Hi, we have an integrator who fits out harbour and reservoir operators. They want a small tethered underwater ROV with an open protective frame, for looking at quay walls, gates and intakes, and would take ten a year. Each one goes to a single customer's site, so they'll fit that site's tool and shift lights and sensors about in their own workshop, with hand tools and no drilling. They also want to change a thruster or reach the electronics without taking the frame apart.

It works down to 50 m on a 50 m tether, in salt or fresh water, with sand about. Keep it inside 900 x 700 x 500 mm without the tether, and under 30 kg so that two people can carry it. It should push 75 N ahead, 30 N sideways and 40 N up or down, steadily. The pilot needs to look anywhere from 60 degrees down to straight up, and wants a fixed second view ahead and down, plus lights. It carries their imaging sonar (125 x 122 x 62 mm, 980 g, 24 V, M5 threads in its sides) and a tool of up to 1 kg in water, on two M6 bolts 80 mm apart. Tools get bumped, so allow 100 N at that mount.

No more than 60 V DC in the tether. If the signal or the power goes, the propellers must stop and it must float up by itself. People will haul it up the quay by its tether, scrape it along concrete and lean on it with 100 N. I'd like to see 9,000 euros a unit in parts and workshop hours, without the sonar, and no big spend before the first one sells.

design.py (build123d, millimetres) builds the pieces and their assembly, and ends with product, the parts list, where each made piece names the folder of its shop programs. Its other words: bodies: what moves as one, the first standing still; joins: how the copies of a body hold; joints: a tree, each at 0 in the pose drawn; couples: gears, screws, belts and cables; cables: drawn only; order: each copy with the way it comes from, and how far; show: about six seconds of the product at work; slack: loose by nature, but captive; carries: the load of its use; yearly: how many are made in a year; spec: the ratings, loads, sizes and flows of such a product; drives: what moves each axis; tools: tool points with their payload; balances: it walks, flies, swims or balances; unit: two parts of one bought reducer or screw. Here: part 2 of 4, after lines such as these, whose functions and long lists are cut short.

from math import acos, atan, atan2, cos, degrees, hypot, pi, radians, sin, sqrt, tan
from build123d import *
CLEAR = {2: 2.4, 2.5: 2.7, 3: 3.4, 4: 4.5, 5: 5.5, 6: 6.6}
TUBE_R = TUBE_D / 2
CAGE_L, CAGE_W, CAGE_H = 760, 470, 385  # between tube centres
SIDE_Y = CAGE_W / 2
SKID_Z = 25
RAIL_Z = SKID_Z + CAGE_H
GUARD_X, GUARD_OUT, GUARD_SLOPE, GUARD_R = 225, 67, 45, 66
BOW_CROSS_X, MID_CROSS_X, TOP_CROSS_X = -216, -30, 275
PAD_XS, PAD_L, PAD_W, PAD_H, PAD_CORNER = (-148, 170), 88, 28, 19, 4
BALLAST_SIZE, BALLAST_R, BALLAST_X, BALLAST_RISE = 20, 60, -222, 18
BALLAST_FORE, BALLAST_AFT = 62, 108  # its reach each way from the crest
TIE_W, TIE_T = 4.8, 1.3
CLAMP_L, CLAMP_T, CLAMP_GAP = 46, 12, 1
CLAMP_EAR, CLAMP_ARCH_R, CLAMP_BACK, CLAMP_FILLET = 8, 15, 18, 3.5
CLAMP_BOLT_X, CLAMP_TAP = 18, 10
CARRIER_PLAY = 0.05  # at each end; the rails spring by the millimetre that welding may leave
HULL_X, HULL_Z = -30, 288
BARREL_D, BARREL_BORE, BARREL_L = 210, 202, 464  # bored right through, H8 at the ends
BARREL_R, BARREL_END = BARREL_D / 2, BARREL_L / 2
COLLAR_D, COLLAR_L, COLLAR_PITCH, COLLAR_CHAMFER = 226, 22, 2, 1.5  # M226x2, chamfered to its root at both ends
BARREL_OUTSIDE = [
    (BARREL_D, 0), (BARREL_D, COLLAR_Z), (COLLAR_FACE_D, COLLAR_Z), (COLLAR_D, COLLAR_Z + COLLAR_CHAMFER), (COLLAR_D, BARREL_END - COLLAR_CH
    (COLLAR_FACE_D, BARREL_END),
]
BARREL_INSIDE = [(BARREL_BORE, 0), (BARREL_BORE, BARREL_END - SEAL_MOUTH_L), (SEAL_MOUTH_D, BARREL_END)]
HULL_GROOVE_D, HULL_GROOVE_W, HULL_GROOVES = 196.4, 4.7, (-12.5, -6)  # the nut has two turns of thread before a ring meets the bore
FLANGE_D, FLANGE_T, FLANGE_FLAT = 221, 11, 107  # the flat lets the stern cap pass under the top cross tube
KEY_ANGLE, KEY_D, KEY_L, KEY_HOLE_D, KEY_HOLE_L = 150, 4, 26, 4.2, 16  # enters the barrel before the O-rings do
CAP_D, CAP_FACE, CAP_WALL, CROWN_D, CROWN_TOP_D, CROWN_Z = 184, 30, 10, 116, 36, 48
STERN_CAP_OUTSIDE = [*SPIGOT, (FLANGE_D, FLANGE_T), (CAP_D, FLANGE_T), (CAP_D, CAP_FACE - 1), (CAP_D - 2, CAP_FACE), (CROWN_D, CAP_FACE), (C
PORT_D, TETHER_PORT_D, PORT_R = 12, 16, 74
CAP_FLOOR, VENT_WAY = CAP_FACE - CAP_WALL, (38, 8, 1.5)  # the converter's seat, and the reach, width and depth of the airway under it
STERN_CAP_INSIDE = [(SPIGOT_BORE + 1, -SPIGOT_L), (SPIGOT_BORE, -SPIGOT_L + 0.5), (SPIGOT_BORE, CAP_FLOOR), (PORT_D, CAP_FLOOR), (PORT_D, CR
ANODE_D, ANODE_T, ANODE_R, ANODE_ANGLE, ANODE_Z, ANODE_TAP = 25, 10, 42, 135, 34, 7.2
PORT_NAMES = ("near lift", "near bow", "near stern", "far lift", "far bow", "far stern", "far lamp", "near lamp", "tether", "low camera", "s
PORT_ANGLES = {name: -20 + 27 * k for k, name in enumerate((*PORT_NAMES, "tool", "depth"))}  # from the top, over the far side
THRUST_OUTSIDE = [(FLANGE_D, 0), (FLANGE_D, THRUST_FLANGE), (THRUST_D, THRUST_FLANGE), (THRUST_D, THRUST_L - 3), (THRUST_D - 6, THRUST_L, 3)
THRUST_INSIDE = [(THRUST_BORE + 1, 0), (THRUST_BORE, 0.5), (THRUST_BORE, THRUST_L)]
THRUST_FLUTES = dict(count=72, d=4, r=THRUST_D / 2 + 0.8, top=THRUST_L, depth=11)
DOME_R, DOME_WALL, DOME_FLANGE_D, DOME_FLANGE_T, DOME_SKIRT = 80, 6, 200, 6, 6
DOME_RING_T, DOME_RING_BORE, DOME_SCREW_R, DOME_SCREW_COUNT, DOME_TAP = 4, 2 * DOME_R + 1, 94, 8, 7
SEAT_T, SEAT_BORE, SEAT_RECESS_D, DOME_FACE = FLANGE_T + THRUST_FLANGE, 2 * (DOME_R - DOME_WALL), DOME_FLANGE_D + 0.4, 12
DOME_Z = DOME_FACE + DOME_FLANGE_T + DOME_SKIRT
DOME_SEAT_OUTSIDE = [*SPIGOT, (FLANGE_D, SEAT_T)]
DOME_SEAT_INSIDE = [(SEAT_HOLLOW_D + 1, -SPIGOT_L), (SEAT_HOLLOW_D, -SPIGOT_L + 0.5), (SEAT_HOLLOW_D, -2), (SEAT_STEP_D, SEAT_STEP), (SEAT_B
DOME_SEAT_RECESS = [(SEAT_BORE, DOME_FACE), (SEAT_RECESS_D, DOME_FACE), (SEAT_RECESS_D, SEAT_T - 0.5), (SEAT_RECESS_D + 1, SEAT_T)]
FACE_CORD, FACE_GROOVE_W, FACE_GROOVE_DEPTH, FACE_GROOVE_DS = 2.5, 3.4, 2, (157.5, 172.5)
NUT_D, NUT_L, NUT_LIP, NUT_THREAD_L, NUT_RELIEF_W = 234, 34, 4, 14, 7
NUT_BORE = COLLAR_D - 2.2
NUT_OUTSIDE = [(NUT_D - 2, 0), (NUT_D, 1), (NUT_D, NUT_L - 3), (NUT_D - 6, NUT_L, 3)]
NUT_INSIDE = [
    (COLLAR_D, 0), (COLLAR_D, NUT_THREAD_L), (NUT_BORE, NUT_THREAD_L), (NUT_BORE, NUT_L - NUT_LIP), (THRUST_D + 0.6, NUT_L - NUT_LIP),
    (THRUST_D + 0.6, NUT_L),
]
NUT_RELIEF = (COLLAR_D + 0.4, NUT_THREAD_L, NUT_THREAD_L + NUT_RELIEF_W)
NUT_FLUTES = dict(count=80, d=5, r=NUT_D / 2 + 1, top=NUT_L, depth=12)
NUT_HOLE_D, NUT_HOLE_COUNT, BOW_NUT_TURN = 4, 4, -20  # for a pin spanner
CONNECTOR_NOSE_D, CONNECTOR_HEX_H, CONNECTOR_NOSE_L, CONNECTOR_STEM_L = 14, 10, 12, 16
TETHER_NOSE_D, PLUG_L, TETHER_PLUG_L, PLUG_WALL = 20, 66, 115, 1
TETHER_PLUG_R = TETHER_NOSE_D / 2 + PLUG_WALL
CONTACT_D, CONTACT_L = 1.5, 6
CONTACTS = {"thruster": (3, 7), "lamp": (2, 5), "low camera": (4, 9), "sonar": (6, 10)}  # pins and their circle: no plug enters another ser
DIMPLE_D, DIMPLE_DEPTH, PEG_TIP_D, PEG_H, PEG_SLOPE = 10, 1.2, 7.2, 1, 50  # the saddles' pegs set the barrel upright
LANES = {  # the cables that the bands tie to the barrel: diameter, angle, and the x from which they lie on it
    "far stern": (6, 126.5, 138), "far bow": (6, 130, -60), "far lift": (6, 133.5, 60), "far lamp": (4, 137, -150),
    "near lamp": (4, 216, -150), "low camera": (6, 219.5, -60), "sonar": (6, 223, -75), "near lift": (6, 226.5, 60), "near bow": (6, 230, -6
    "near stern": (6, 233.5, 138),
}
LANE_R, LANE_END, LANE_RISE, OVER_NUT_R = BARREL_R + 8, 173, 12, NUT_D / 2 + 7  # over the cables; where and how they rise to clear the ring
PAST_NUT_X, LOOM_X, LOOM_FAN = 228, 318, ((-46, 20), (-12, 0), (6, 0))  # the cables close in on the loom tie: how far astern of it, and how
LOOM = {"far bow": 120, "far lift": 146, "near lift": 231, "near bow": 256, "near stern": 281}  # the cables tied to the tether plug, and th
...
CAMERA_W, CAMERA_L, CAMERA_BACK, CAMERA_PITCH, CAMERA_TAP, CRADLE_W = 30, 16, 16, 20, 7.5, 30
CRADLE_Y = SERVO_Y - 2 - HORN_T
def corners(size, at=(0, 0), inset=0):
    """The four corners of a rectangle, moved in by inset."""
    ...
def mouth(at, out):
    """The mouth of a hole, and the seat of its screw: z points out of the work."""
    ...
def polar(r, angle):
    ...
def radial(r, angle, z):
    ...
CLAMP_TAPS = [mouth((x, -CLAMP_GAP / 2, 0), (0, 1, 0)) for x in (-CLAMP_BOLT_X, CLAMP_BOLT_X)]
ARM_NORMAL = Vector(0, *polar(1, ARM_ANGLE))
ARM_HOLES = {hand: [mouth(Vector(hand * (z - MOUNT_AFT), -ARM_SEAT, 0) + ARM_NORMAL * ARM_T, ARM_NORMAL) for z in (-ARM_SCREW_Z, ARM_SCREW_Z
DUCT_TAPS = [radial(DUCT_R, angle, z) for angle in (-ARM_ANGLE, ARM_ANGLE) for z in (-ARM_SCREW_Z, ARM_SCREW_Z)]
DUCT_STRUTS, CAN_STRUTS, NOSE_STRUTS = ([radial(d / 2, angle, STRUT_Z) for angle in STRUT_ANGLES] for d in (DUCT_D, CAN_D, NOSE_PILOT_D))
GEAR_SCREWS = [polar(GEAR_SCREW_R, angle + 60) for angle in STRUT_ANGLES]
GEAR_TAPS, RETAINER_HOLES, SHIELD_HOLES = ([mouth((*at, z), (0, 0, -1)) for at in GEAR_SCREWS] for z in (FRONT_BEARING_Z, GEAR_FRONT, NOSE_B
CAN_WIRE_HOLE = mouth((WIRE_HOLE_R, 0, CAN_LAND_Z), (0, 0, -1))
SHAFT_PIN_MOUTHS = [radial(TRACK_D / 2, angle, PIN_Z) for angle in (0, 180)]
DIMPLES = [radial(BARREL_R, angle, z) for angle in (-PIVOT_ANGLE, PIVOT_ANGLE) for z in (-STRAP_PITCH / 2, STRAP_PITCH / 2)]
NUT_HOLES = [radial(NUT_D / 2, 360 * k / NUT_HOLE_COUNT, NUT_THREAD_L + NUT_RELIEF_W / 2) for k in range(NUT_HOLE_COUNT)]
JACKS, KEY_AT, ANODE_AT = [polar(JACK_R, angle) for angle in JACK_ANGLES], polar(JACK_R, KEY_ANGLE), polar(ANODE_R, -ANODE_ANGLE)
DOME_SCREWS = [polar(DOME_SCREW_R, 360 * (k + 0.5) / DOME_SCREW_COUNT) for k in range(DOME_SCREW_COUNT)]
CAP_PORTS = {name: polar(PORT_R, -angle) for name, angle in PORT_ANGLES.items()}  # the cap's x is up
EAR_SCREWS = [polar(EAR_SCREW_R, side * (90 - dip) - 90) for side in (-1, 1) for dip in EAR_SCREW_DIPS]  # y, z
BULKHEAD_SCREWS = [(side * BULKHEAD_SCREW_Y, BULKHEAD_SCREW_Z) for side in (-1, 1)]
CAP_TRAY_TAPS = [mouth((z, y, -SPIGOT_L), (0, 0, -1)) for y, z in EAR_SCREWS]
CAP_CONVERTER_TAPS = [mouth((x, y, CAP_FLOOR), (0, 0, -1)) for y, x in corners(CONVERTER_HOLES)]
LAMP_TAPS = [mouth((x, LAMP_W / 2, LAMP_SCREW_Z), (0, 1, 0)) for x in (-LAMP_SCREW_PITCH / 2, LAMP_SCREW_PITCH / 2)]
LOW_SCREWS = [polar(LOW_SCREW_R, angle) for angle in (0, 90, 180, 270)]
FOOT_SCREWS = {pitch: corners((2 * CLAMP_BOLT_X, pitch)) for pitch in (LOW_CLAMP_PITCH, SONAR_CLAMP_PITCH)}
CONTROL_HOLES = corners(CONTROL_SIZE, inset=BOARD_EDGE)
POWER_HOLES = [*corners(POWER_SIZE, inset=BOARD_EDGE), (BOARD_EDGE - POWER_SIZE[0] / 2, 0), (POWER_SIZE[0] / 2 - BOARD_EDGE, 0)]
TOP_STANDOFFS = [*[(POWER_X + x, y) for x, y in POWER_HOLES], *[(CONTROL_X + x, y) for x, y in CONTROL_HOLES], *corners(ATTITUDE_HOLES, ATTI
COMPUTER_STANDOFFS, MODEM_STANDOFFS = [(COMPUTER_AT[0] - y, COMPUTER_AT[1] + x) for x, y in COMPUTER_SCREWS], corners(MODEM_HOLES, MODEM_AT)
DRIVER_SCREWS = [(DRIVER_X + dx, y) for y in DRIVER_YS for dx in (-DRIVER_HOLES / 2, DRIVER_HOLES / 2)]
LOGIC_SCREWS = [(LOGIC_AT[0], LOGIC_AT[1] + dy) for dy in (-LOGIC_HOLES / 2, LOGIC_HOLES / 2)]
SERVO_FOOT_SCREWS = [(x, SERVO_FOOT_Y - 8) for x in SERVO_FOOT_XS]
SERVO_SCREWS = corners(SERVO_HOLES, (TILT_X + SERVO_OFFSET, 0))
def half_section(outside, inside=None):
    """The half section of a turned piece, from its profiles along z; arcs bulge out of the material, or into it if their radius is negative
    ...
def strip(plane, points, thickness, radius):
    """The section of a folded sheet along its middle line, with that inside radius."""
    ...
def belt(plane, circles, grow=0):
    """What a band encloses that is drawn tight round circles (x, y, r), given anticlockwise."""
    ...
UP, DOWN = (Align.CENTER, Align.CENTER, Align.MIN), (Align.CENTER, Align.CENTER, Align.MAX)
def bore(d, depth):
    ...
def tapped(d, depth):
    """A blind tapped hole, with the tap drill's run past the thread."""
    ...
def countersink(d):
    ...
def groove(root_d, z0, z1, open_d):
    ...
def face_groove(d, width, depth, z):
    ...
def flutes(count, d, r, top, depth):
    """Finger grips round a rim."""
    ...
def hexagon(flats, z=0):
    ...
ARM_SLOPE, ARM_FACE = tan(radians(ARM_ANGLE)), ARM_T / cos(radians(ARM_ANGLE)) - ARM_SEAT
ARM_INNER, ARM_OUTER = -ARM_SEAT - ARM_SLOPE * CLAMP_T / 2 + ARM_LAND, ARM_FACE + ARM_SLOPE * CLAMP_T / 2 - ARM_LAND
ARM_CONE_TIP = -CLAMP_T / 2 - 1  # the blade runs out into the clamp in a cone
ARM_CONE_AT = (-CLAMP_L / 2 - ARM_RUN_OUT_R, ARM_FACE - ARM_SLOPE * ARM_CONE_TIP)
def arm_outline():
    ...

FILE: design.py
def make_right_arm():
    """Half a clamp, tapped through, with a slanted blade that lies flat on the duct."""
    top, (cone_x, cone_y) = CLAMP_T, ARM_CONE_AT
    cone_r = ARM_SLOPE * (top - ARM_CONE_TIP)
    with BuildPart() as arm:
        extrude(arm_outline(), amount=CLAMP_T / 2, both=True)
        split(bisect_by=Plane(origin=(0, -ARM_SEAT, 0), z_dir=ARM_NORMAL))
        with BuildSketch(Plane.YZ.offset(cone_x)):
            Polygon((cone_y, ARM_CONE_TIP), (cone_y + cone_r, top), (cone_y - cone_r, top), align=None)
        extrude(amount=-ARM_L, mode=Mode.SUBTRACT)
        with Locations((cone_x, cone_y, ARM_CONE_TIP)):
            Cone(0, cone_r, top - ARM_CONE_TIP, align=UP, mode=Mode.SUBTRACT)
        with Locations(*ARM_HOLES[1]):
            bore(CLEAR[4], ARM_T)
        with Locations(*CLAMP_TAPS):
            bore(4, -ARM_INNER)
    return arm.part


def make_left_arm():
    with BuildPart() as arm:
        add(mirror(make_right_arm(), Plane.YZ, mode=Mode.PRIVATE))
    return arm.part


# ================================================================ housing
def make_barrel():
    """x is up, and z points astern."""
    with BuildPart() as barrel:
        revolve(half_section(BARREL_OUTSIDE, BARREL_INSIDE), Axis.Z)
        mirror(about=Plane.XY)
        with Locations(*DIMPLES):
            bore(DIMPLE_D, DIMPLE_DEPTH)
        with Locations((*KEY_AT, BARREL_END)):
            bore(KEY_HOLE_D, KEY_HOLE_L)
    return barrel.part


def hull_grooves():
    for z in HULL_GROOVES:  # ISO 3601 radial grooves for 3.5 cord
        groove(HULL_GROOVE_D, z - HULL_GROOVE_W / 2, z + HULL_GROOVE_W / 2, BARREL_BORE)


def make_stern_cap():
    """The converter lies on its floor in heat paste: 70 W pass through it to the water with a rise of 7 K."""
    reach, width, depth = VENT_WAY
    with BuildPart() as cap:
        revolve(half_section(STERN_CAP_OUTSIDE, STERN_CAP_INSIDE), Axis.Z)
        split(bisect_by=Plane.YZ.offset(FLANGE_FLAT), keep=Keep.BOTTOM)
        hull_grooves()
        for name, at in CAP_PORTS.items():  # M12x1.5, and M16x1.5 for the tether
            with Locations((*at, CAP_FACE)):
                bore(TETHER_PORT_D if name == "tether" else PORT_D, CAP_WALL)
        with Locations((0, 0, FLANGE_T)):
            with Locations(*JACKS):
                bore(4, FLANGE_T)
            with Locations(KEY_AT):
                bore(KEY_D, FLANGE_T)
        with Locations((*ANODE_AT, ANODE_Z)):
            Cylinder(ANODE_D / 2 + 0.5, CROWN_Z, align=UP, mode=Mode.SUBTRACT)
            tapped(5, ANODE_TAP)
        with BuildSketch(Plane.XY.offset(CAP_FLOOR)), Locations((reach / 2, 0)):
            SlotCenterToCenter(reach, width)
        extrude(amount=depth, mode=Mode.SUBTRACT)
        with Locations(*CAP_CONVERTER_TAPS):
            tapped(3, CONVERTER_TAP)
        with Locations(*CAP_TRAY_TAPS):
            tapped(4, CLAMP_TAP)
    return cap.part


def make_dome_seat():
    with BuildPart() as seat:
        revolve(half_section(DOME_SEAT_OUTSIDE, DOME_SEAT_INSIDE + DOME_SEAT_RECESS), Axis.Z)
        hull_grooves()
        for d in FACE_GROOVE_DS:
            face_groove(d, FACE_GROOVE_W, FACE_GROOVE_DEPTH, DOME_FACE)
        with Locations((0, 0, DOME_FACE)), Locations(*DOME_SCREWS):
            tapped(3, DOME_TAP)
        with Locations((0, 0, SEAT_T)), Locations(*JACKS):
            bore(4, SEAT_T)
    return seat.part


def make_dome_ring():
    """Spreads the screws' load on the dome's flange, which squeezes the two face O-rings."""
    with BuildPart() as ring:
        with BuildSketch():
            Circle(DOME_FLANGE_D / 2)
            Circle(DOME_RING_BORE / 2, mode=Mode.SUBTRACT)
            with Locations(*DOME_SCREWS):
                Circle(CLEAR[3] / 2, mode=Mode.SUBTRACT)
        extrude(amount=DOME_RING_T)
    return ring.part


def make_thrust_ring():
    """A plastic washer for the ring nut to turn on; it covers the stern cap's key and jacking holes."""
    with BuildPart() as ring:
        revolve(half_section(THRUST_OUTSIDE, THRUST_INSIDE), Axis.Z)
        flutes(**THRUST_FLUTES)
    return ring.part


def make_ring_nut():
    with BuildPart() as nut:
        revolve(half_section(NUT_OUTSIDE, NUT_INSIDE), Axis.Z)
        groove(*NUT_RELIEF, NUT_BORE - 1)
        flutes(**NUT_FLUTES)
        with Locations(*NUT_HOLES):
            bore(NUT_HOLE_D, NUT_D - COLLAR_D)
    return nut.part


def make_strap_lug():
    """A fork under the carrier, about the saddle's pivot."""
    x, web = (LUG_GAP + LUG_T) / 2, LUG_H - LUG_T / 2
    with BuildPart() as lug:
        extrude(strip(Plane.XZ, [(-x, -LUG_NOSE_R), (-x, web), (x, web), (x, -LUG_NOSE_R)], LUG_T, LUG_T), amount=LUG_L / 2, both=True)
        with BuildSketch(Plane.YZ):
            with BuildLine():
                shoulder, toe = LUG_H - 3 * LUG_T, polar(LUG_NOSE_R, -30)
                Polyline(toe, (LUG_L / 2, shoulder), (LUG_L / 2, LUG_H), (-LUG_L / 2, LUG_H), (-LUG_L / 2, shoulder), (-toe[0], toe[1]))
                ThreePointArc((-toe[0], toe[1]), (0, -LUG_NOSE_R), toe)
            make_face()
            Circle(CLEAR[6] / 2, mode=Mode.SUBTRACT)
        extrude(amount=LUG_GAP, both=True, mode=Mode.INTERSECT)
    return lug.part


def make_saddle():
    """Rocks on the lug's bolt; the strap runs over its crown and draws the barrel into its foot. The origin is on the barrel's axis."""
    foot_r = BARREL_R + SADDLE_FOOT_T
    with BuildPart() as saddle:
        with BuildSketch():
            Circle(foot_r)
            Circle(BARREL_R, mode=Mode.SUBTRACT)
            Polygon((0, 0), polar(2 * foot_r, -SADDLE_SPAN / 2), polar(2 * foot_r, SADDLE_SPAN / 2), align=None, mode=Mode.INTERSECT)
        extrude(amount=SADDLE_FOOT_W / 2, both=True)
        with BuildSketch():
            Polygon(polar(foot_r - 1, -8), (PIVOT_R, -SADDLE_CROWN_R), (PIVOT_R, SADDLE_CROWN_R), polar(foot_r - 1, 8), align=None)
            with Locations((PIVOT_R, 0)):
                Circle(SADDLE_CROWN_R)
                Circle(SADDLE_HOLE_D / 2, mode=Mode.SUBTRACT)
        extrude(amount=SADDLE_W / 2, both=True)
        with Locations(radial(BARREL_R - PEG_H, 0, 0)):
            Cone(PEG_TIP_D / 2, PEG_TIP_D / 2 + 2 * PEG_H * tan(radians(PEG_SLOPE)), 2 * PEG_H, align=UP)
    return saddle.part


# ================================================================ thruster
def make_duct():
    with BuildPart() as duct:
        revolve(half_section(DUCT_OUTSIDE, DUCT_INSIDE), Axis.Z)
        with Locations(*DUCT_STRUTS):
            bore(STRUT_COUNTERBORE_D, DUCT_R - STRUT_SEAT_R)
            bore(STRUT_HOLE_D, 12)
        with BuildSketch(Plane.XY.offset(LAND_END)), PolarLocations(LAND_R - LAND_W / 2, len(STRUT_ANGLES)):
            RectangleRounded(LAND_W, LAND_W, LAND_CORNER)
        extrude(amount=-DUCT_END, mode=Mode.SUBTRACT)
        with Locations(*DUCT_TAPS):
            bore(4, 12)
    return duct.part


def can_groove(z):
    groove(CAN_GROOVE_D, z - CAN_GROOVE_W / 2, z + CAN_GROOVE_W / 2, CAN_BORE + 1)


def make_motor_can():
    """Holds the stator and the rear bearing, and sheds the motor's heat to the water."""
    with BuildPart() as can:
        revolve(half_section(CAN_OUTSIDE, CAN_TAIL_INSIDE + CAN_INSIDE), Axis.Z)
        can_groove(CAN_GROOVE_Z)
        groove(*CAN_RELIEF, CAN_THREAD_D + 1)
        with Locations(*CAN_STRUTS):
            bore(STRUT_FLAT_D, CAN_FLAT)
            bore(CLEAR[4], 5)
        with Locations(CAN_WIRE_HOLE):
            bore(WIRE_HOLE_D, CAN_FLOOR - CAN_LAND_Z)
    return can.part


def make_nose_cap():
    """Carries the gear, the propeller shaft's bearings and both seals; the struts' studs hold it in the can, with or without the duct."""
    with BuildPart() as nose:
        revolve(half_section(NOSE_OUTSIDE, NOSE_GEAR_INSIDE + NOSE_BACK_INSIDE + NOSE_FRONT_INSIDE), Axis.Z)
        for z in NOSE_GROOVES:
            can_groove(z)
        with Locations(*NOSE_STRUTS):
            tapped(4, NOSE_TAP)
        with Locations(*GEAR_TAPS):
            tapped(2, GEAR_TAP)
    return nose.part


def make_bearing_retainer():
    """Lies under the ring gear; its lip backs the bearing against the propeller's inward thrust and the water's pressure."""
    with BuildPart() as retainer:
        revolve(half_section(RETAINER_OUTSIDE, RETAINER_INSIDE), Axis.Z)
        with Locations(*RETAINER_HOLES):
            bore(CLEAR[2], RETAINER_L)
    return retainer.part


def make_end_shield():
    """Shuts the grease in, and centres the rotor's front bearing and the sun in the same bore as the ring gear."""
    with BuildPart() as shield:
        revolve(half_section(SHIELD_OUTSIDE, SHIELD_INSIDE), Axis.Z)
        with Locations(*SHIELD_HOLES):
            bore(CLEAR[2], SHIELD_T)
    return shield.part

def make_cable_cap():
    with BuildPart() as cap:
        revolve(half_section(TAIL_OUTSIDE, TAIL_INSIDE), Axis.Z)
        groove(*TAIL_RELIEF, TAIL_BORE - 1)
        with Locations((0, 0, TAIL_FLATS_END)), GridLocations(0, TAIL_FLATS + CAN_D, 1, 2):
            Box(CAN_D, CAN_D, TAIL_FLATS_END - TAIL_END, align=DOWN, mode=Mode.SUBTRACT)
    return cap.part


def make_shaft():
    """The seals run on a track of hard chrome, about 900 HV; the bearings' journals are bare. Two flats take the planet carrier's torque."""
    with BuildPart() as shaft:
        revolve(half_section(SHAFT_OUTSIDE), Axis.Z)
        with Locations((0, 0, FRONT_BEARING_Z)), GridLocations(0, SPIDER_FLATS + SPIDER_BORE, 1, 2):
            Box(SPIDER_BORE, SPIDER_BORE, RETAINER_L, align=DOWN, mode=Mode.SUBTRACT)
        with Locations((0, 0, SHAFT_END)):
            tapped(4, SHAFT_TAP)
        with Locations(*SHAFT_PIN_MOUTHS):
            bore(PIN_D, BEARING_BORE / 2)
            countersink(PIN_MOUTH_D)
    return shaft.part


def make_rotor_shaft():
    """The sun is pressed onto its nose, up to the shoulder, and driven by the flat."""
    with BuildPart() as shaft:
        revolve(half_section(ROTOR_SHAFT_OUTSIDE), Axis.Z)
        with Locations((0, SUN_FLAT + SUN_BORE / 2, SUN_Z)):
            Box(SUN_BORE, SUN_BORE, GEAR_W, align=UP, mode=Mode.SUBTRACT)
        with Locations(mouth((0, 0, ROTOR_SHAFT_BACK), (0, 0, -1))):
            bore(ROTOR_HOLLOW_D, ROTOR_HOLLOW_L)
    return shaft.part


def make_strut():
    """A pillar: its stud draws can and nose cap together, and its hexagon takes a socket."""
    with BuildPart() as strut:
        revolve(half_section(STRUT_OUTSIDE), Axis.Z)
        extrude(hexagon(STRUT_HEX, STRUT_L), amount=-STRUT_HEX_L)
        with Locations((0, 0, STRUT_L)):
            tapped(4, STRUT_TAP)
    return strut.part


def make_right_propeller():
    """Three broad blades of one pitch; the slot in the hub takes the drive pin."""
    with BuildPart() as blade:
        for r, chord, thickness in BLADE_SECTIONS:
            slope = degrees(atan(PROP_PITCH / (2 * pi * r)))
            with BuildSketch(Plane(origin=(r, 0, BLADE_Z), x_dir=(0, *polar(1, slope)), z_dir=(1, 0, 0))):
                with BuildLine():
                    for way in (1, -1):
                        ThreePointArc((way * chord / 2, way * BLADE_EDGE / 2), (0, way * thickness / 2), (-way * chord / 2, way * BLADE_EDGE / 2))
                        Line((-way * chord / 2, way * BLADE_EDGE / 2), (-way * chord / 2, -way * BLADE_EDGE / 2))
                make_face()
        loft()
        Cylinder(PROP_R, CONE_END, align=UP, rotation=(0, 0, 180), mode=Mode.INTERSECT)
    with BuildPart() as propeller:
        revolve(half_section(HUB_OUTSIDE), Axis.Z)
        with PolarLocations(0, BLADES, start_angle=60):
            add(blade.part)
        groove(VRING_SEAT_D, NOSE_END, VRING_END, VRING_D + 1)
        with Locations((0, 0, SHAFT_END)):
            bore(TRACK_D + HUB_PLAY, CONE_END)
        with Locations((0, 0, CONE_END)):
            bore(CLEAR[4], CONE_END)
        with Locations((0, 0, PIN_Z + PIN_D)):
            Box(PIN_L + 1, PIN_D + HUB_PLAY, 10, align=DOWN, mode=Mode.SUBTRACT)
    return propeller.part


def make_cone():
    with BuildPart() as cone:
        revolve(half_section(CONE_OUTSIDE, CONE_INSIDE), Axis.Z)
    return cone.part


def make_left_propeller():
    with BuildPart() as propeller:
        add(mirror(make_right_propeller(), Plane.XZ, mode=Mode.PRIVATE))
    return propeller.part


# ================================================================ lamps, low camera, sonar
def make_lamp_body():
    with BuildPart() as body:
        with BuildSketch():
            RectangleRounded(LAMP_H, LAMP_W, LAMP_CORNER)
        extrude(amount=LAMP_L)
        with BuildSketch():
            RectangleRounded(LAMP_POT_H, LAMP_POT_W, LAMP_POT_R)
        extrude(amount=LAMP_POT, mode=Mode.SUBTRACT)
        with Locations((0, 0, LAMP_L)):
            bore(LAMP_WELL_D, LAMP_WELL)
            bore(LAMP_WIRE_D, LAMP_L)
            with Locations(*BEZEL_SCREWS):
                tapped(3, LAMP_TAP)
        face_groove(LAMP_GROOVE_D, LAMP_GROOVE_W, LAMP_GROOVE_DEPTH, LAMP_L)
        with Locations(*LAMP_TAPS):
            tapped(4, LAMP_TAP)
    return body.part


def make_lamp_bezel():
    with BuildPart() as bezel:
        with BuildSketch():
            RectangleRounded(LAMP_H + 2 * BEZEL_OVER, LAMP_W + 2 * BEZEL_OVER, LAMP_CORNER + BEZEL_OVER)
            Circle(BEZEL_APERTURE / 2, mode=Mode.SUBTRACT)
            with Locations(*BEZEL_SCREWS):
                Circle(CLEAR[3] / 2, mode=Mode.SUBTRACT)
        extrude(amount=BEZEL_T)
        Cylinder(WINDOW_RECESS_D / 2, WINDOW_RECESS, align=UP, mode=Mode.SUBTRACT)
    return bezel.part


def make_pane(d, thickness):
    with BuildPart() as pane:
        Cylinder(d / 2, thickness, align=UP)
    return pane.part


def make_lamp_window():
    return make_pane(WINDOW_D, WINDOW_T)


def make_camera_port():
    return make_pane(PORT_PANE_D, PORT_PANE_T)


LAMP_CHEEK_Y = SIDE_Y - LAMP_Y - LAMP_W / 2  # from the rail in to the lamp's side
LAMP_CHEEK_SCREWS = [(0, -LAMP_DROP + dz) for dz in (-LAMP_SCREW_PITCH / 2, LAMP_SCREW_PITCH / 2)]
HOOK_HOLES = corners((2 * HOOK_X, 2 * HOOK_R))


def make_lamp_bracket():
    """Lies on the rail, about the rail's centre; +y is inboard."""
    top, cheek = TUBE_R + BRACKET_T / 2, LAMP_CHEEK_Y - BRACKET_T / 2
    with BuildPart() as bracket:
        extrude(strip(Plane.YZ, [(-LAMP_BRACKET_OUT, top), (cheek, top), (cheek, -LAMP_BRACKET_DROP)], BRACKET_T, BRACKET_T), amount=LAMP_BRACKET_W / 2, both=True)
        fillet(bracket.edges().filter_by(Axis.Z).group_by(Axis.Y)[0] + bracket.edges().filter_by(Axis.Y).group_by(Axis.Z)[0], 4)
        with Locations((0, 0, TUBE_R + BRACKET_T)), Locations(*HOOK_HOLES):
            bore(CLEAR[4], BRACKET_T)
        with Locations(Plane.XZ.offset(BRACKET_T - LAMP_CHEEK_Y)), Locations(*LAMP_CHEEK_SCREWS):
            bore(CLEAR[4], BRACKET_T)
    return bracket.part


def make_hook_bolt():
    """A U round the rail with both legs threaded M4; the long leg's nut draws it tight."""
    with BuildPart() as hook:
        with BuildLine(Plane.YZ) as path:
            Line((HOOK_R, HOOK_LONG), (HOOK_R, 0))
            ThreePointArc((HOOK_R, 0), (0, -HOOK_R), (-HOOK_R, 0))
            Line((-HOOK_R, 0), (-HOOK_R, HOOK_SHORT))
        with BuildSketch(Plane.XY.offset(HOOK_LONG)), Locations((0, HOOK_R)):
            Circle(HOOK_D / 2)
        sweep(path=path.wire())
    return hook.part


def make_camera_plate():
    """About the cross tube's centre; x runs up the plate."""
    with BuildPart() as plate:
        with BuildSketch() as outline:
            with Locations((-CLAMP_L / 2 - 2, 0)):
                Rectangle(LOW_REACH + CLAMP_L / 2 + 2, LOW_PLATE_W, align=(Align.MIN, Align.CENTER))
            fillet(outline.vertices().group_by(Axis.X)[0], 5)
            with Locations((LOW_REACH, 0)):
                Circle(LOW_RIM_D / 2 + 1)
                Circle(LOW_BOSS_D / 2 + 0.2, mode=Mode.SUBTRACT)
                with Locations(*LOW_SCREWS):
                    Circle(CLEAR[4] / 2, mode=Mode.SUBTRACT)
            with Locations(*FOOT_SCREWS[LOW_CLAMP_PITCH]):
                Circle(CLEAR[4] / 2, mode=Mode.SUBTRACT)
        extrude(amount=BRACKET_T)
    return plate.part


def make_camera_can():
    with BuildPart() as can:
        revolve(half_section(LOW_OUTSIDE, LOW_INSIDE), Axis.Z)
        groove(*LOW_RELIEF, LOW_D + 1)
        with Locations((0, 0, LOW_RECESS_Z)):
            bore(LOW_RECESS_D, LOW_BOSS_L)
        face_groove(LOW_GROOVE_D, LAMP_GROOVE_W, LAMP_GROOVE_DEPTH, LOW_L)
        flutes(**LOW_FLUTES)
        with Locations(*[mouth((*at, 0), (0, 0, -1)) for at in LOW_SCREWS]):
            tapped(4, LOW_TAP)
    return can.part


def make_camera_bezel():
    with BuildPart() as ring:
        revolve(half_section(RING_OUTSIDE, RING_INSIDE), Axis.Z)
        groove(*RING_RELIEF, LOW_D - 3)
        flutes(**RING_FLUTES)
    return ring.part


SONAR_HOLES = [(x - BOW_CROSS_X, z - SKID_Z - CLAMP_BACK - TRIM_T) for x, z in SONAR_SCREWS]


def make_sonar_bracket():
    """A fork over two clamp feet; its arms lean forward."""
    y, (tip_x, tip_z), root = (SONAR_W + BRACKET_T) / 2, SONAR_HOLES[0], 3 * BRACKET_T
    with BuildPart() as bracket:
        extrude(strip(Plane.YZ, [(-y, 2 * tip_z), (-y, BRACKET_T / 2), (y, BRACKET_T / 2), (y, 2 * tip_z)], BRACKET_T, BRACKET_T), amount=SONAR_L, both=True)
        with BuildSketch(Plane.XZ):
            with BuildLine():
                fore, crest, aft = (Vector(tip_x, tip_z) + Vector(polar(SONAR_ARM_R, angle)) for angle in (210, 125, 40))
                x = CLAMP_L / 2 + 2
                Polyline(fore, (-x, root + 12), (-x, 0), (x, 0), (x, root), (-x / 2, root + 16), aft)
                ThreePointArc(aft, crest, fore)
            make_face()
            with Locations(*SONAR_HOLES):
                Circle(CLEAR[5] / 2, mode=Mode.SUBTRACT)
        extrude(amount=SONAR_W, both=True, mode=Mode.INTERSECT)
        with Locations((0, 0, BRACKET_T)), Locations(*FOOT_SCREWS[SONAR_CLAMP_PITCH]):
            bore(CLEAR[4], BRACKET_T)
    return bracket.part


BOW_STATION = Plane((-TRIM_REACH, sum(TRIM_YS) / 2, TRIM_RISE - PLATE_SIZE[1] / 2), (0, 1, 0), (-1, 0, 0)).location
MIDDLE_STATION = Pos(TRIM_SPAN, SPINE_Y, TRIM_T)
PLATE_BOLTS = [Pos(way * PLATE_BOLT_PITCH / 2, 0) for way in (-1, 1)]
STATION_HOLES = [station * at for station in (BOW_STATION, MIDDLE_STATION) for at in PLATE_BOLTS]
SPINE_SCREWS, SPINE_SINK_D = [MIDDLE_STATION * Pos(way * CLAMP_BOLT_X, 0) for way in (-1, 1)], 9  # ISO 10642 M4


def make_trim_arm():
    """Spans two cross tubes, so that its clamps bear no moment; the slots take up the cage's error, and the turned-up end takes plates or a tool."""
    (near, far), nose, tail = TRIM_YS, -2 * TRIM_REACH, TRIM_SPAN + PLATE_SIZE[0] / 2
    end, z = TRIM_T / 2 - TRIM_REACH, TRIM_T / 2
    with BuildPart() as arm:
        extrude(strip(Plane.XZ, [(end, TRIM_RISE), (end, z), (2 * tail, z)], TRIM_T, TRIM_T), amount=PLATE_SIZE[0], both=True)
        with BuildSketch() as outline:
            Polygon((nose, near), (TRIM_HEEL, near), (TRIM_HEEL, far - SPINE_W), (tail, far - SPINE_W), (tail, far), (nose, far), align=None)
            fillet(outline.vertices(), TRIM_CORNER)
            with Locations(*FOOT_SCREWS[SONAR_CLAMP_PITCH]):
                SlotOverall(TRIM_SLOT_L, CLEAR[4], mode=Mode.SUBTRACT)
        extrude(amount=TRIM_RISE, mode=Mode.INTERSECT)
        fillet(arm.edges().filter_by(Axis.X).group_by(Axis.Z)[-1], TRIM_CORNER)
        with Locations(*STATION_HOLES):
            bore(CLEAR[6], TRIM_T)
        with Locations(*SPINE_SCREWS):
            bore(CLEAR[4], TRIM_T)
            countersink(SPINE_SINK_D)
    return arm.part


def make_trim_plate():
    """Weighs 1.7 N in water."""
    with BuildPart() as plate:
        with BuildSketch():
            RectangleRounded(*PLATE_SIZE, TRIM_CORNER)
            with Locations(*PLATE_BOLTS):
                Circle(CLEAR[6] / 2, mode=Mode.SUBTRACT)
        extrude(amount=PLATE_T)
    return plate.part


# ================================================================ inside the housing
TRAY_CLINCHES = [*TOP_STANDOFFS, *COMPUTER_STANDOFFS, *MODEM_STANDOFFS]
TRAY_TAPS = [*DRIVER_SCREWS, *LOGIC_SCREWS, *SERVO_FOOT_SCREWS]


def make_tray():
    """Carries drivers and boards; their 30 W at full thrust pass through its pasted ears into the stern cap, and from its black faces to the barrel."""
    bow, stern, z = TRAY_BOW + TRAY_T / 2, TRAY_STERN - TRAY_T / 2, TRAY_TOP - TRAY_T / 2
    with BuildPart() as tray:
        extrude(strip(Plane.XZ, [(bow, TRAY_LIP), (bow, z), (stern, z), (stern, EAR_Z)], TRAY_T, TRAY_T), amount=TRAY_W / 2, both=True)
        with BuildSketch(Plane.YZ):
            Circle(TRAY_R)
            with Locations((0, TRAY_LIP - TRAY_R / 2)):
                RectangleRounded(2 * EAR_Y, TRAY_R, TRAY_T, mode=Mode.SUBTRACT)
        extrude(amount=BARREL_END, both=True, mode=Mode.INTERSECT)
        with BuildSketch(Plane.XY.offset(TRAY_TOP)):
            with Locations((TRAY_WINDOW[0], 0)):
                RectangleRounded(*TRAY_WINDOW[1:], TRAY_WINDOW_R)
            with Locations(*TRAY_CLINCHES):
                Circle(STANDOFF_D / 2)
            with Locations(*TRAY_TAPS):
                Circle(3 / 2)
        extrude(amount=-TRAY_T, mode=Mode.SUBTRACT)
        for x, screws, d in ((TRAY_BOW + TRAY_T, BULKHEAD_SCREWS, 4), (TRAY_STERN, EAR_SCREWS, CLEAR[4])):
            with Locations(Plane.YZ.offset(x)), Locations(*screws):
                bore(d, TRAY_T)
    return tray.part


def make_bulkhead():
    """Slides in the barrel and carries the tray's free end; x is up."""
    with BuildPart() as ring:
        with BuildSketch():
            Circle(BULKHEAD_D / 2)
            Circle(BULKHEAD_BORE / 2, mode=Mode.SUBTRACT)
            with Locations(*[(z, y) for y, z in BULKHEAD_SCREWS]):
                Circle(CLEAR[4] / 2, mode=Mode.SUBTRACT)
        extrude(amount=BULKHEAD_T)
    return ring.part


def make_servo_bracket():
    y, z, (x0, x1) = SERVO_EAR_Y - BRACKET_T / 2, TRAY_TOP + BRACKET_T / 2, SERVO_BRACKET_X
    with BuildPart() as bracket:
        extrude(strip(Plane.YZ.offset(x0), [(y, SERVO_BRACKET_TOP), (y, z), (SERVO_FOOT_Y, z)], BRACKET_T, BRACKET_T), amount=x1 - x0, dir=(1, 0, 0))
        with BuildSketch(Plane.XZ.offset(-SERVO_EAR_Y)):
            with Locations((TILT_X + SERVO_OFFSET, 0)):
                Rectangle(SERVO_SIZE[0] + 0.6, SERVO_SIZE[2] + 0.6)
            with Locations(*SERVO_SCREWS):
                Circle(3 / 2)
        extrude(amount=BRACKET_T, mode=Mode.SUBTRACT)
        with Locations((0, 0, TRAY_TOP + BRACKET_T)), Locations(*SERVO_FOOT_SCREWS):
            bore(CLEAR[3], BRACKET_T)
    return bracket.part


def make_camera_cradle():
    """On the servo's horn, about the tilt axis."""
    x, y = CAMERA_BACK + SHEET_T / 2, CRADLE_Y - SHEET_T / 2
    with BuildPart() as cradle:
        extrude(strip(Plane.XY, [(-HORN_D / 2, y), (x, y), (x, -CAMERA_W / 2)], SHEET_T, SHEET_T), amount=CRADLE_W / 2, both=True)
        with Locations(Plane.XZ.offset(SHEET_T - CRADLE_Y)), GridLocations(0, HORN_PITCH, 1, 2):
            bore(CLEAR[3], SHEET_T)
        with Locations(Plane.YZ.offset(CAMERA_BACK + SHEET_T)), GridLocations(0, CAMERA_PITCH, 1, 2):
            bore(CLEAR[3], SHEET_T)
    return cradle.part


def make_board(size, holes):
    with BuildPart() as board:
        with BuildSketch():
            Rectangle(*size)
            with Locations(*holes):
                Circle(BOARD_HOLE_D / 2, mode=Mode.SUBTRACT)
        extrude(amount=BOARD_T)
    return board.part


def make_power_board():
    """Measures the 24 V bus and shares it among ten fused outlets, with the lamps' switch and the capacitors that take up reversals."""
    return make_board(POWER_SIZE, POWER_HOLES)


def make_control_board():
    """Microcontroller, three 5 V supplies and the sockets of drivers, servo and sensors."""
    return make_board(CONTROL_SIZE, CONTROL_HOLES)


# ================================================================ bought parts
def make_cap_screw(d, length):
    head_d, key = {2: (3.8, 1.5), 3: (5.5, 2.5), 4: (7, 3), 6: (10, 5)}[d]
    with BuildPart() as screw:
        revolve(half_section([(0.8 * d, -length), (d, 0.1 * d - length), (d, 0), (head_d, 0), (head_d, 0.9 * d), (head_d - 0.2 * d, d)]), Axis.Z)
        extrude(hexagon(key, d), amount=-0.55 * d, mode=Mode.SUBTRACT)
    return screw.part


def make_button_screw(d, length):
    head_d, key = {3: (5.7, 2), 4: (7.6, 2.5), 5: (9.5, 3)}[d]
    with BuildPart() as screw:
        revolve(half_section([(0.8 * d, -length), (d, 0.1 * d - length), (d, 0), (head_d, 0), (head_d, 0.08 * d), (0.8 * d, 0.55 * d, 1.1 * d)]), Axis.Z)
        extrude(hexagon(key, 0.55 * d), amount=-0.35 * d, mode=Mode.SUBTRACT)
    return screw.part


def make_countersunk_screw(d, length, key):
    """About the top of its head."""
    with BuildPart() as screw:
        revolve(half_section([(0.8 * d, -length), (d, 0.1 * d - length), (d, -0.62 * d), (2.24 * d, 0)]), Axis.Z)
        extrude(hexagon(key), amount=-0.4 * d, mode=Mode.SUBTRACT)
    return screw.part


def make_hex_bolt(length):
    with BuildPart() as bolt:
        revolve(half_section([(4.8, -length), (6, 0.6 - length), (6, 0)]), Axis.Z)
        extrude(hexagon(10), amount=4)
    return bolt.part


def make_shoulder_screw():
    tip = -SHOULDER_L - SHOULDER_THREAD_L
    with BuildPart() as screw:
        revolve(half_section([(3.2, tip), (4, tip + 0.4), (4, -SHOULDER_L), (SHOULDER_D, -SHOULDER_L), (SHOULDER_D, 0), (8, 0), (8, 2.6), (7.2, 3)]), Axis.Z)
        extrude(hexagon(2.5, 3), amount=-2, mode=Mode.SUBTRACT)
    return screw.part


def make_pan_screw(d, length, head_d, head_h, point=0.3):
    with BuildPart() as screw:
        revolve(half_section([(max(d - point, 0.8), -length), (d, point - length), (d, 0), (head_d, 0), (head_d, 0.45 * head_h), (0.6 * head_d, head_h)]), Axis.Z)
        with Locations((0, 0, head_h)), PolarLocations(0, 2, angular_range=180):
            Box(0.5 * head_d, 0.12 * head_d, 0.6 * head_h, align=DOWN, mode=Mode.SUBTRACT)
    return screw.part


def make_nut():
    with BuildPart() as nut:
        extrude(hexagon(7), amount=3.2)
        Cylinder(4 / 2, 3.2, align=UP, mode=Mode.SUBTRACT)
    return nut.part


def make_lock_nut(d):
    flats, hex_h, height = {4: (7, 3.2, 5), 6: (10, 5.2, 7)}[d]
    with BuildPart() as nut:
        extrude(hexagon(flats), amount=hex_h)
        revolve(half_section([(0.94 * flats, hex_h), (0.8 * flats, height)]), Axis.Z)
        Cylinder(d / 2, height, align=UP, mode=Mode.SUBTRACT)
    return nut.part


def make_sleeve(d, bore_d, length, edge=0):
    with BuildPart() as sleeve:
        with BuildSketch():
            Circle(d / 2)
            Circle(bore_d / 2, mode=Mode.SUBTRACT)
        extrude(amount=length)
        if edge:
            chamfer(sleeve.edges().filter_by(GeomType.CIRCLE), edge)
    return sleeve.part


def make_o_ring(bore_d, cord):
    with BuildPart() as ring:
        Torus((bore_d + cord) / 2, cord / 2)
    return ring.part


def make_shaft_seal(d, width):
    """ISO 6194 lip seal, open toward the water; the lip is drawn 0.2 into the shaft, the case 0.1 into its bore."""
    case = [(d - 1, 0), (d + 0.2, 1), (d + 0.2, width)]
    lip = [(BEARING_BORE + over, share * width) for over, share in ((0.6, 0), (0.6, 0.4), (-0.4, 0.65), (1.6, 0.85), (2.4, 0.85), (2.4, 0.3))]
    with BuildPart() as seal:
        revolve(half_section(case, [*lip, (d - 2.4, 0.3 * width), (d - 2.4, width)]), Axis.Z)
    return seal.part


def make_sun_gear():
    """The gear set's wheels are drawn to their pitch circles, without teeth."""
    with BuildPart() as sun:
        with BuildSketch(Plane.XY.offset(SUN_Z)):
            Circle((SUN_D - MESH_GAP) / 2)
        extrude(amount=GEAR_W)
        with BuildSketch(Plane.XY.offset(SUN_Z)):
            Circle(SUN_BORE / 2)
            with Locations((0, SUN_FLAT + SUN_BORE / 2)):
                Rectangle(SUN_BORE, SUN_BORE, mode=Mode.SUBTRACT)
        extrude(amount=GEAR_W, mode=Mode.SUBTRACT)
    return sun.part


def make_planet_carrier():
    """Comes with its planets captive on hardened pins; they are drawn as one with it."""
    with BuildPart() as spider:
        with Locations((0, 0, GEAR_FRONT)):
            Cylinder(SPIDER_D / 2, SPIDER_T, align=UP)
            Cylinder(SPIDER_HUB_D / 2, RETAINER_L, align=UP)
            with PolarLocations((GEAR_PITCH_D + SUN_D) / 4, PLANETS):
                Cylinder((GEAR_PITCH_D - SUN_D) / 4 - MESH_GAP / 2, GEAR_W, align=DOWN)
            Cylinder(SUN_D / 2 + 2 * GEAR_MODULE, GEAR_SIDE_GAP, align=UP, mode=Mode.SUBTRACT)
        with BuildSketch(Plane.XY.offset(GEAR_FRONT)):
            Circle(SPIDER_BORE / 2)
            Rectangle(SPIDER_D, SPIDER_FLATS, mode=Mode.INTERSECT)
        extrude(amount=RETAINER_L, mode=Mode.SUBTRACT)
    return spider.part


def make_ring_gear():
    with BuildPart() as ring:
        with BuildSketch(Plane.XY.offset(SHIELD_Z)):
            Circle((GEAR_D - GEAR_FIT) / 2)
            Circle((GEAR_PITCH_D + MESH_GAP) / 2, mode=Mode.SUBTRACT)
            with Locations(*GEAR_SCREWS):
                Circle(CLEAR[2] / 2, mode=Mode.SUBTRACT)
        extrude(amount=GEAR_FRONT - SHIELD_Z)
    return ring.part


def make_v_ring():
    """Stretched onto the hub, it turns with it and keeps sand from the shaft seal; the lip is drawn 0.3 into the nose cap."""
    lip = NOSE_END - 0.3
    outside = [(VRING_D, lip), (VRING_D, lip + 0.9), (VRING_D - 5.5, lip + 2.5), (VRING_D, lip + 2.9), (VRING_D - 2, VRING_END)]
    with BuildPart() as ring:
        revolve(half_section(outside, [(VRING_D - 1.4, lip), (VRING_BORE, lip + 1.9), (VRING_BORE, VRING_END)]), Axis.Z)
    return ring.part


def make_gland():
    with BuildPart() as gland:
        revolve(half_section([(PORT_D, -GLAND_THREAD_L), (PORT_D, 5.5), (16.7, 5.5), (16.7, 17), (PORT_D, GLAND_L)]), Axis.Z)
        extrude(hexagon(15), amount=3.5)
        with Locations((0, 0, GLAND_L)):
            bore(6.5, GLAND_L + GLAND_THREAD_L)
    return gland.part


def make_dome():
    centre, inner = DOME_Z - DOME_FACE, DOME_R - DOME_WALL
    outside = [(DOME_FLANGE_D, 0), (DOME_FLANGE_D, DOME_FLANGE_T), (2 * DOME_R, DOME_FLANGE_T), (2 * DOME_R, centre), (0, centre + DOME_R, DOME_R)]
    with BuildPart() as dome:
        revolve(half_section(outside, [(2 * inner, 0), (2 * inner, centre), (0, centre + inner, -inner)]), Axis.Z)
        with Locations((0, 0, DOME_FLANGE_T)), Locations(*DOME_SCREWS):
            bore(CLEAR[3], DOME_FLANGE_T)
    return dome.part


def contacts(service):
    """Pins on a circle, with one place left empty as a key."""
    count, d = CONTACTS[service]
    return [polar(d / 2, 360 * k / (count + 1)) for k in range(count)]


def make_connector(thread_d, nose_d, pins=()):
    """A bulkhead connector with its own face seal."""
    with BuildPart() as connector:
        extrude(hexagon(nose_d + 5), amount=CONNECTOR_HEX_H)
        Cylinder(nose_d / 2, CONNECTOR_HEX_H + CONNECTOR_NOSE_L, align=UP)
        Cylinder(thread_d / 2, CONNECTOR_STEM_L, align=DOWN)
        for at in pins:
            with Locations((*at, CONNECTOR_HEX_H + CONNECTOR_NOSE_L)):
                bore(CONTACT_D + 0.1, CONTACT_L + 0.5)
    return connector.part


def make_plug(nose_d, length, tail_d, pins=()):
    """A keyed plug, moulded onto its cable; its locking sleeve turns on it but is drawn as one with it."""
    sleeve, body, floor = nose_d + 5, nose_d + 2 * PLUG_WALL, CONNECTOR_NOSE_L - 2
    with BuildPart() as plug:
        revolve(half_section([(sleeve, 0), (sleeve, 22), (body, 24), (body, 0.72 * length), (tail_d + 2, 0.8 * length), (tail_d, length)]), Axis.Z)
        Cylinder(nose_d / 2, floor, align=UP, mode=Mode.SUBTRACT)
        for at in pins:
            with Locations((*at, floor)):
                Cylinder(CONTACT_D / 2, CONTACT_L, align=DOWN)
    return plug.part


def make_blanking_plug():
    with BuildPart() as plug:
        extrude(hexagon(17), amount=5)
        Cylinder(PORT_D / 2, CAP_WALL, align=DOWN)
    return plug.part


def make_vent_plug():
    with BuildPart() as plug:
        revolve(half_section([(PORT_D, -CAP_WALL), (PORT_D, 0), (32, 0), (32, 16), (26, 22)]), Axis.Z)
        flutes(count=6, d=8, r=18.5, top=22, depth=16)
    return plug.part


def make_depth_sensor():
    with BuildPart() as sensor:
        extrude(hexagon(17), amount=6)
        Cylinder(PORT_D / 2, CONNECTOR_STEM_L, align=DOWN)
        with Locations((0, 0, 6)):
            bore(4, 3)
    return sensor.part

def make_strap():
    """About the barrel's axis: round the barrel and over both saddles."""
    with BuildPart() as strap:
        barrel, crowns = (0, 0, BARREL_R), [(*polar(PIVOT_R, angle), SADDLE_CROWN_R) for angle in (-PIVOT_ANGLE, PIVOT_ANGLE)]
        path = [barrel, crowns[0], barrel, crowns[1]]
        extrude(belt(Plane.XY, path, STRAP_T), amount=STRAP_W / 2, both=True)
        extrude(belt(Plane.XY, path), amount=STRAP_W, both=True, mode=Mode.SUBTRACT)
    return strap.part


def make_buckle():
    """The strap's cam buckle; x points away from the barrel."""
    with BuildPart() as buckle:
        with BuildSketch(Plane.YZ):
            RectangleRounded(34, STRAP_W + 8, 3)
            Rectangle(26, STRAP_W + 1, mode=Mode.SUBTRACT)
        extrude(amount=7)
        with Locations((3.5, -3, 0)):
            Cylinder(3.5, STRAP_W + 2)
        with Locations((6, 3, 0)):
            Box(2, 14, STRAP_W - 2)
    return buckle.part


def make_tie(circles, *head_angles, head_on=0):
    """A cable tie or a chain of them, drawn tight round circles; the heads sit on one of these."""
    x, y, r = circles[head_on]
    with BuildPart() as tie:
        if len(circles) == 1:
            add(make_sleeve(2 * (r + TIE_T), 2 * r, TIE_W).moved(Pos(0, 0, -TIE_W / 2)))
        else:
            extrude(belt(Plane.XY, circles, TIE_T), amount=TIE_W / 2, both=True)
            extrude(belt(Plane.XY, circles), amount=TIE_W, both=True, mode=Mode.SUBTRACT)
        with Locations(*[Pos(x, y) * Rot(0, 0, angle) * Pos(r + 0.3, 0) for angle in head_angles]):
            Box(5, 7, TIE_W + 2, align=(Align.MIN, Align.CENTER, Align.CENTER))
            Box(12, TIE_T, TIE_W - 1, align=(Align.MIN, Align.CENTER, Align.CENTER))
    return tie.part


def make_band(x, head_angles):
    """Round the barrel and the cables that lie on it at x."""
    barrel = (0, 0, BARREL_R)
    tied = [(*polar(LANE_R - d / 2, angle), d / 2) for d, angle, start in LANES.values() if start < x < LANE_END]
    far, near = [c for c in tied if c[1] > 0], [c for c in tied if c[1] < 0]
    return make_tie([barrel, *far, barrel, *near] if tied else [barrel], *head_angles)


def loom_circle(name, off=0):
    """A cable that lies on the tether plug; x is up."""
    r = LANES[name][0] / 2
    return *polar(TETHER_PLUG_R + r + off, LOOM[name]), r


def ballast_tie(x):
    """The circles that a tie goes round at x: the skid, and the two upper corners of the bar; x is up."""
    run = BALLAST_FORE if x < BALLAST_X else BALLAST_AFT
    top = TUBE_R + BALLAST_RISE * (1 - (abs(x - BALLAST_X) - TIE_W / 2) / run) + BALLAST_SIZE * hypot(1, BALLAST_RISE / run)
    return [(0, 0, TUBE_R), (top, -BALLAST_SIZE / 2, 0.02), (top, BALLAST_SIZE / 2, 0.02)]


def make_carabiner(mode=Mode.SUBTRACT):
    """About the tube that its wide end is hooked on; the gate is in its lower side."""
    wide, narrow = CARABINER_RS
    with BuildPart() as hook:
        path = belt(Plane.XY, [(wide - TUBE_R - CARABINER_ROD / 2, 0, wide), (CARABINER_L, 0, narrow)]).outer_wire()
        with BuildSketch(Plane(origin=path @ 0, z_dir=path % 0)):
            Circle(CARABINER_ROD / 2)
        sweep(path=path)
        with Locations((GATE_X, -wide, 0)):
            Box(GATE_L, wide, wide, mode=mode)
    return hook.part


def make_gate():
    return make_carabiner(Mode.INTERSECT)


def make_float():
    outside = [(FLOAT_END_D, -FLOAT_L / 2), (FLOAT_END_D, FLOAT_L / 2, FLOAT_ARC_R)]
    with BuildPart() as body:
        revolve(half_section(outside, [(TETHER_D, -FLOAT_L / 2), (TETHER_D, FLOAT_L / 2)]), Axis.Z)
    return body.part


def make_potting():
    with BuildPart() as resin:
        with BuildSketch(Plane.XY.offset(1)):
            RectangleRounded(LAMP_POT_H - 0.1, LAMP_POT_W - 0.1, LAMP_POT_R)
        extrude(amount=LAMP_POT - 1)
        with Locations((0, 0, LAMP_POT)):
            bore(4.2, LAMP_POT)
    return resin.part


def make_led():
    with BuildPart() as led:
        revolve(half_section([(LAMP_WELL_D - 2, 0), (LAMP_WELL_D - 2, 2), (12, 2), (LAMP_WELL_D - 3, LED_H)]), Axis.Z)
    return led.part


def make_low_camera():
    with BuildPart() as camera:
        revolve(half_section([(LOW_BORE - 0.1, 0), (LOW_BORE - 0.1, 18), (16, 18), (16, 34)]), Axis.Z)
    return camera.part


SONAR_TAPS = [mouth((x - SONAR_X, way * SONAR_W / 2, z - SONAR_Z), (0, way, 0)) for way in (-1, 1) for x, z in SONAR_SCREWS]


def make_sonar():
    with BuildPart() as sonar:
        Box(SONAR_L, SONAR_W, SONAR_H)
        chamfer(sonar.edges(), 3)
        with BuildSketch(Plane.YZ.offset(-SONAR_L / 2)):  # the acoustic window
            RectangleRounded(SONAR_W - 16, SONAR_H - 16, 6)
        extrude(amount=1.5, mode=Mode.SUBTRACT)
        with Locations(Plane.YZ.offset(SONAR_L / 2)):
            Cylinder(9, 24, align=UP)
        with Locations((0, 0, SONAR_H / 2)), GridLocations(80, SONAR_W - 22, 2, 2):
            bore(7, 3)
        with Locations(*SONAR_TAPS):
            bore(5, 11)
    return sonar.part


def make_module(size, holes, hole_d, parts):
    """A bought circuit board with its sockets and chips as blocks (x, y, length, width, height)."""
    with BuildPart() as module:
        with BuildSketch():
            RectangleRounded(*size, 3)
            with Locations(*holes):
                Circle(hole_d / 2, mode=Mode.SUBTRACT)
        extrude(amount=BOARD_T)
        for x, y, *block in parts:
            with Locations((x, y, BOARD_T)):
                Box(*block, align=UP)
    return module.part


def make_grommet():
    """Lines the tray's window, through which the cables pass."""
    window = lambda grow: RectangleRounded(TRAY_WINDOW[1] + 2 * grow, TRAY_WINDOW[2] + 2 * grow, TRAY_WINDOW_R + grow, mode=Mode.PRIVATE)
    lip, groove_floor, opening = window(GROMMET_LIP), window(0), window(-GROMMET_T)
    with BuildPart() as grommet:
        extrude(lip - opening, amount=TRAY_T / 2 + GROMMET_T, both=True)
        extrude(lip - groove_floor, amount=TRAY_T / 2, both=True, mode=Mode.SUBTRACT)
    return grommet.part


def make_cased_unit(size, hole_pitch):
    """A motor driver or a small converter, with an ear at each end."""
    with BuildPart() as unit:
        Box(*size, align=UP)
        with BuildSketch():
            SlotCenterToCenter(hole_pitch, 9)
            with GridLocations(hole_pitch, 0, 2, 1):
                Circle(CLEAR[3] / 2, mode=Mode.SUBTRACT)
        extrude(amount=DRIVER_EAR)
    return unit.part


def make_converter():
    with BuildPart() as converter:
        Box(*CONVERTER_SIZE, align=UP)
        with Locations((0, 0, CONVERTER_SIZE[2])), Locations(*corners(CONVERTER_HOLES)):
            bore(CLEAR[3], CONVERTER_SIZE[2])
            bore(7, CONVERTER_SIZE[2] - CONVERTER_EAR)
    return converter.part


def make_servo():
    """About its output, which points to -y."""
    length, height, width = SERVO_SIZE
    with BuildPart() as servo:
        with Locations((SERVO_OFFSET, SERVO_Y + height / 2, 0)):
            Box(length, height, width)
        with BuildSketch(Plane.XZ.offset(-SERVO_EAR_Y)), Locations((SERVO_OFFSET, 0)):
            Rectangle(SERVO_HOLES[0] + 7, width - 2)
            with Locations(*corners(SERVO_HOLES)):
                Circle(CLEAR[3] / 2, mode=Mode.SUBTRACT)
        extrude(amount=-3)
        with Locations(Plane.XZ.offset(-SERVO_Y)):
            bore(6.1, 8)
    return servo.part


def make_horn():
    with BuildPart() as horn:
        with BuildSketch(Plane.XZ.offset(-CRADLE_Y)):
            Circle(HORN_D / 2)
            with GridLocations(0, HORN_PITCH, 1, 2):
                Circle(3 / 2, mode=Mode.SUBTRACT)
        extrude(amount=-HORN_T)
        with Locations(Plane.XZ.offset(-CRADLE_Y)):
            Cylinder(3, SERVO_Y + 8 - CRADLE_Y, align=DOWN)
    return horn.part


def make_camera():
    with BuildPart() as camera:
        with Locations(Plane.YZ.offset(CAMERA_BACK)):
            Box(CAMERA_W, CAMERA_W, CAMERA_L, align=DOWN)
            Cylinder(7, CAMERA_L + 18, align=DOWN)
            with GridLocations(0, CAMERA_PITCH, 1, 2):
                bore(3, CAMERA_TAP)
    return camera.part


def make_dowel(d, length):
    with BuildPart() as pin:
        Cylinder(d / 2, length, align=UP)
        chamfer(pin.edges().filter_by(GeomType.CIRCLE), d / 10)
    return pin.part


# ================================================================ places
def frame(origin, z, x):
    return Plane(origin=origin, z_dir=z, x_dir=x).location


def each(places, *within):
    """Every place of a pattern on every one of its carriers."""
    return [place * inner for place in places for inner in within]


def flat(points, z=0):
    return [Pos(x, y, z) for x, y in points]


def around(x):
    """About the barrel: angles run from the top over the far side."""
    return frame((x, 0, HULL_Z), (-1, 0, 0), (0, 0, 1))


def level_thruster(end, side):
    c, s = polar(1, TOE)
    axis, out = Vector(end * c, -side * s, 0), Vector(end * s, side * c, 0)
    return frame(Vector(end * CAGE_L / 2, side * SIDE_Y, LEVEL_Z) - axis * MOUNT_AFT - out * MOUNT_OUT, axis, out)


def lift_thruster(side):
    return frame((LIFT_X, side * (SIDE_Y - MOUNT_OUT), RAIL_Z - MOUNT_AFT), (0, 0, 1), (0, side, 0))


SIDES, FLIP = (-1, 1), Rot(180, 0, 0)
THRUSTER_NAMES = ("near bow", "far bow", "near stern", "far stern", "near lift", "far lift")
THRUSTERS = [level_thruster(end, side) for end in SIDES for side in SIDES] + [lift_thruster(side) for side in SIDES]
RIGHT_ARM, LEFT_ARM = frame((MOUNT_OUT, ARM_Y, MOUNT_AFT), (0, 1, 0), (0, 0, 1)), frame((MOUNT_OUT, -ARM_Y, MOUNT_AFT), (0, -1, 0), (0, 0, -1))
HULL = Pos(HULL_X, 0, HULL_Z)
STERN, BOW = (HULL * frame((way * BARREL_END, 0, 0), (way, 0, 0), (0, 0, 1)) for way in (1, -1))
PORTS = {name: STERN * Pos(x, y, CAP_FACE) for name, (x, y) in CAP_PORTS.items()}
THRUSTER_PORTS, LAMP_PORTS = [PORTS[name] for name in PORT_NAMES[:6]], [PORTS["far lamp"], PORTS["near lamp"]]
DOME = BOW * Pos(0, 0, DOME_FACE)
PLUG_SEAT = Pos(0, 0, CONNECTOR_HEX_H + 2)
STRAPS = [around(x) for x in CARRIER_XS]
BLOCKS = [frame((x, side * (SIDE_Y - CARRIER_PLAY), RAIL_Z), (side, 0, 0), (0, 0, -1)) for x in CARRIER_XS for side in SIDES]
LUGS = [Pos(x, side * LUG_Y, PIVOT_Z) for x in CARRIER_XS for side in SIDES]
PADS = [Pos(x, side * SIDE_Y, 0) for side in SIDES for x in PAD_XS]
LAMP_BRACKETS = [Pos(-GUARD_X, side * SIDE_Y, RAIL_Z) * Rot(0, 0, 90 + 90 * side) for side in SIDES]
LAMPS = [frame((LAMP_SCREW_Z - GUARD_X, side * LAMP_Y, RAIL_Z - LAMP_DROP), (-1, 0, 0), (0, 0, side)) for side in SIDES]
HOOKS = each(LAMP_BRACKETS, Pos(-HOOK_X, 0, 0), Pos(HOOK_X, 0, 0))
LOW_TUBE = Pos(BOW_CROSS_X, LOW_Y, SKID_Z) * Rot(0, LOW_SLOPE, 0) * Rot(0, 0, 180)
LOW_PLATE = LOW_TUBE * Pos(0, 0, CLAMP_BACK)
LOW = LOW_PLATE * Pos(LOW_REACH, 0, 0) * FLIP
SONAR_TUBE, SONAR = Pos(BOW_CROSS_X, 0, SKID_Z), Pos(SONAR_X, 0, SONAR_Z)
TRIM = SONAR_TUBE * Pos(0, 0, CLAMP_BACK)
SONAR_PLATE, STACKS = TRIM * Pos(0, 0, TRIM_T), ((TRIM * BOW_STATION, BOW_PLATES), (TRIM * MIDDLE_STATION, MIDDLE_PLATES))
FEET = [tube * Pos(0, side * pitch / 2, 0) * Rot(-90, 0, 0) for tube, pitch in ((LOW_TUBE, LOW_CLAMP_PITCH), (SONAR_TUBE, SONAR_CLAMP_PITCH)) for side in SIDES]
FEET += [SONAR_TUBE * Pos(TRIM_SPAN, SPINE_Y, 0) * Rot(-90, 0, 0)]
ARMS = each(THRUSTERS, RIGHT_ARM, LEFT_ARM)
CLAMPS = ARMS + each(BLOCKS, Pos(0, CARRIER_PLAY, 0)) + FEET
LEAD_AT, TETHER_AT = (polar(TUBE_R + d / 2, 90 - LEAD_LEAN) for d in (LEAD_D, TETHER_D))
RAIL_LEAD_AT = polar(TUBE_R + LEAD_D / 2, 180 + RAIL_TIE_DIP)  # y, z from the rail's centre
CARABINER = Pos(TOP_CROSS_X, CARABINER_Y, RAIL_Z) * Rot(0, 12, 0) * Rot(90, 0, 0)
TETHER_EYE = frame(CARABINER.position, (1, 0, 0), (0, 1, 0)) * Pos(0, 0, -EYE_T / 2)
LOOM_TIE = around(LOOM_X) * Pos(*polar(PORT_R, PORT_ANGLES["tether"]))
MARKER = PORTS["tether"] * PLUG_SEAT * Pos(0, 0, TETHER_PLUG_L + MARKER_AFT)
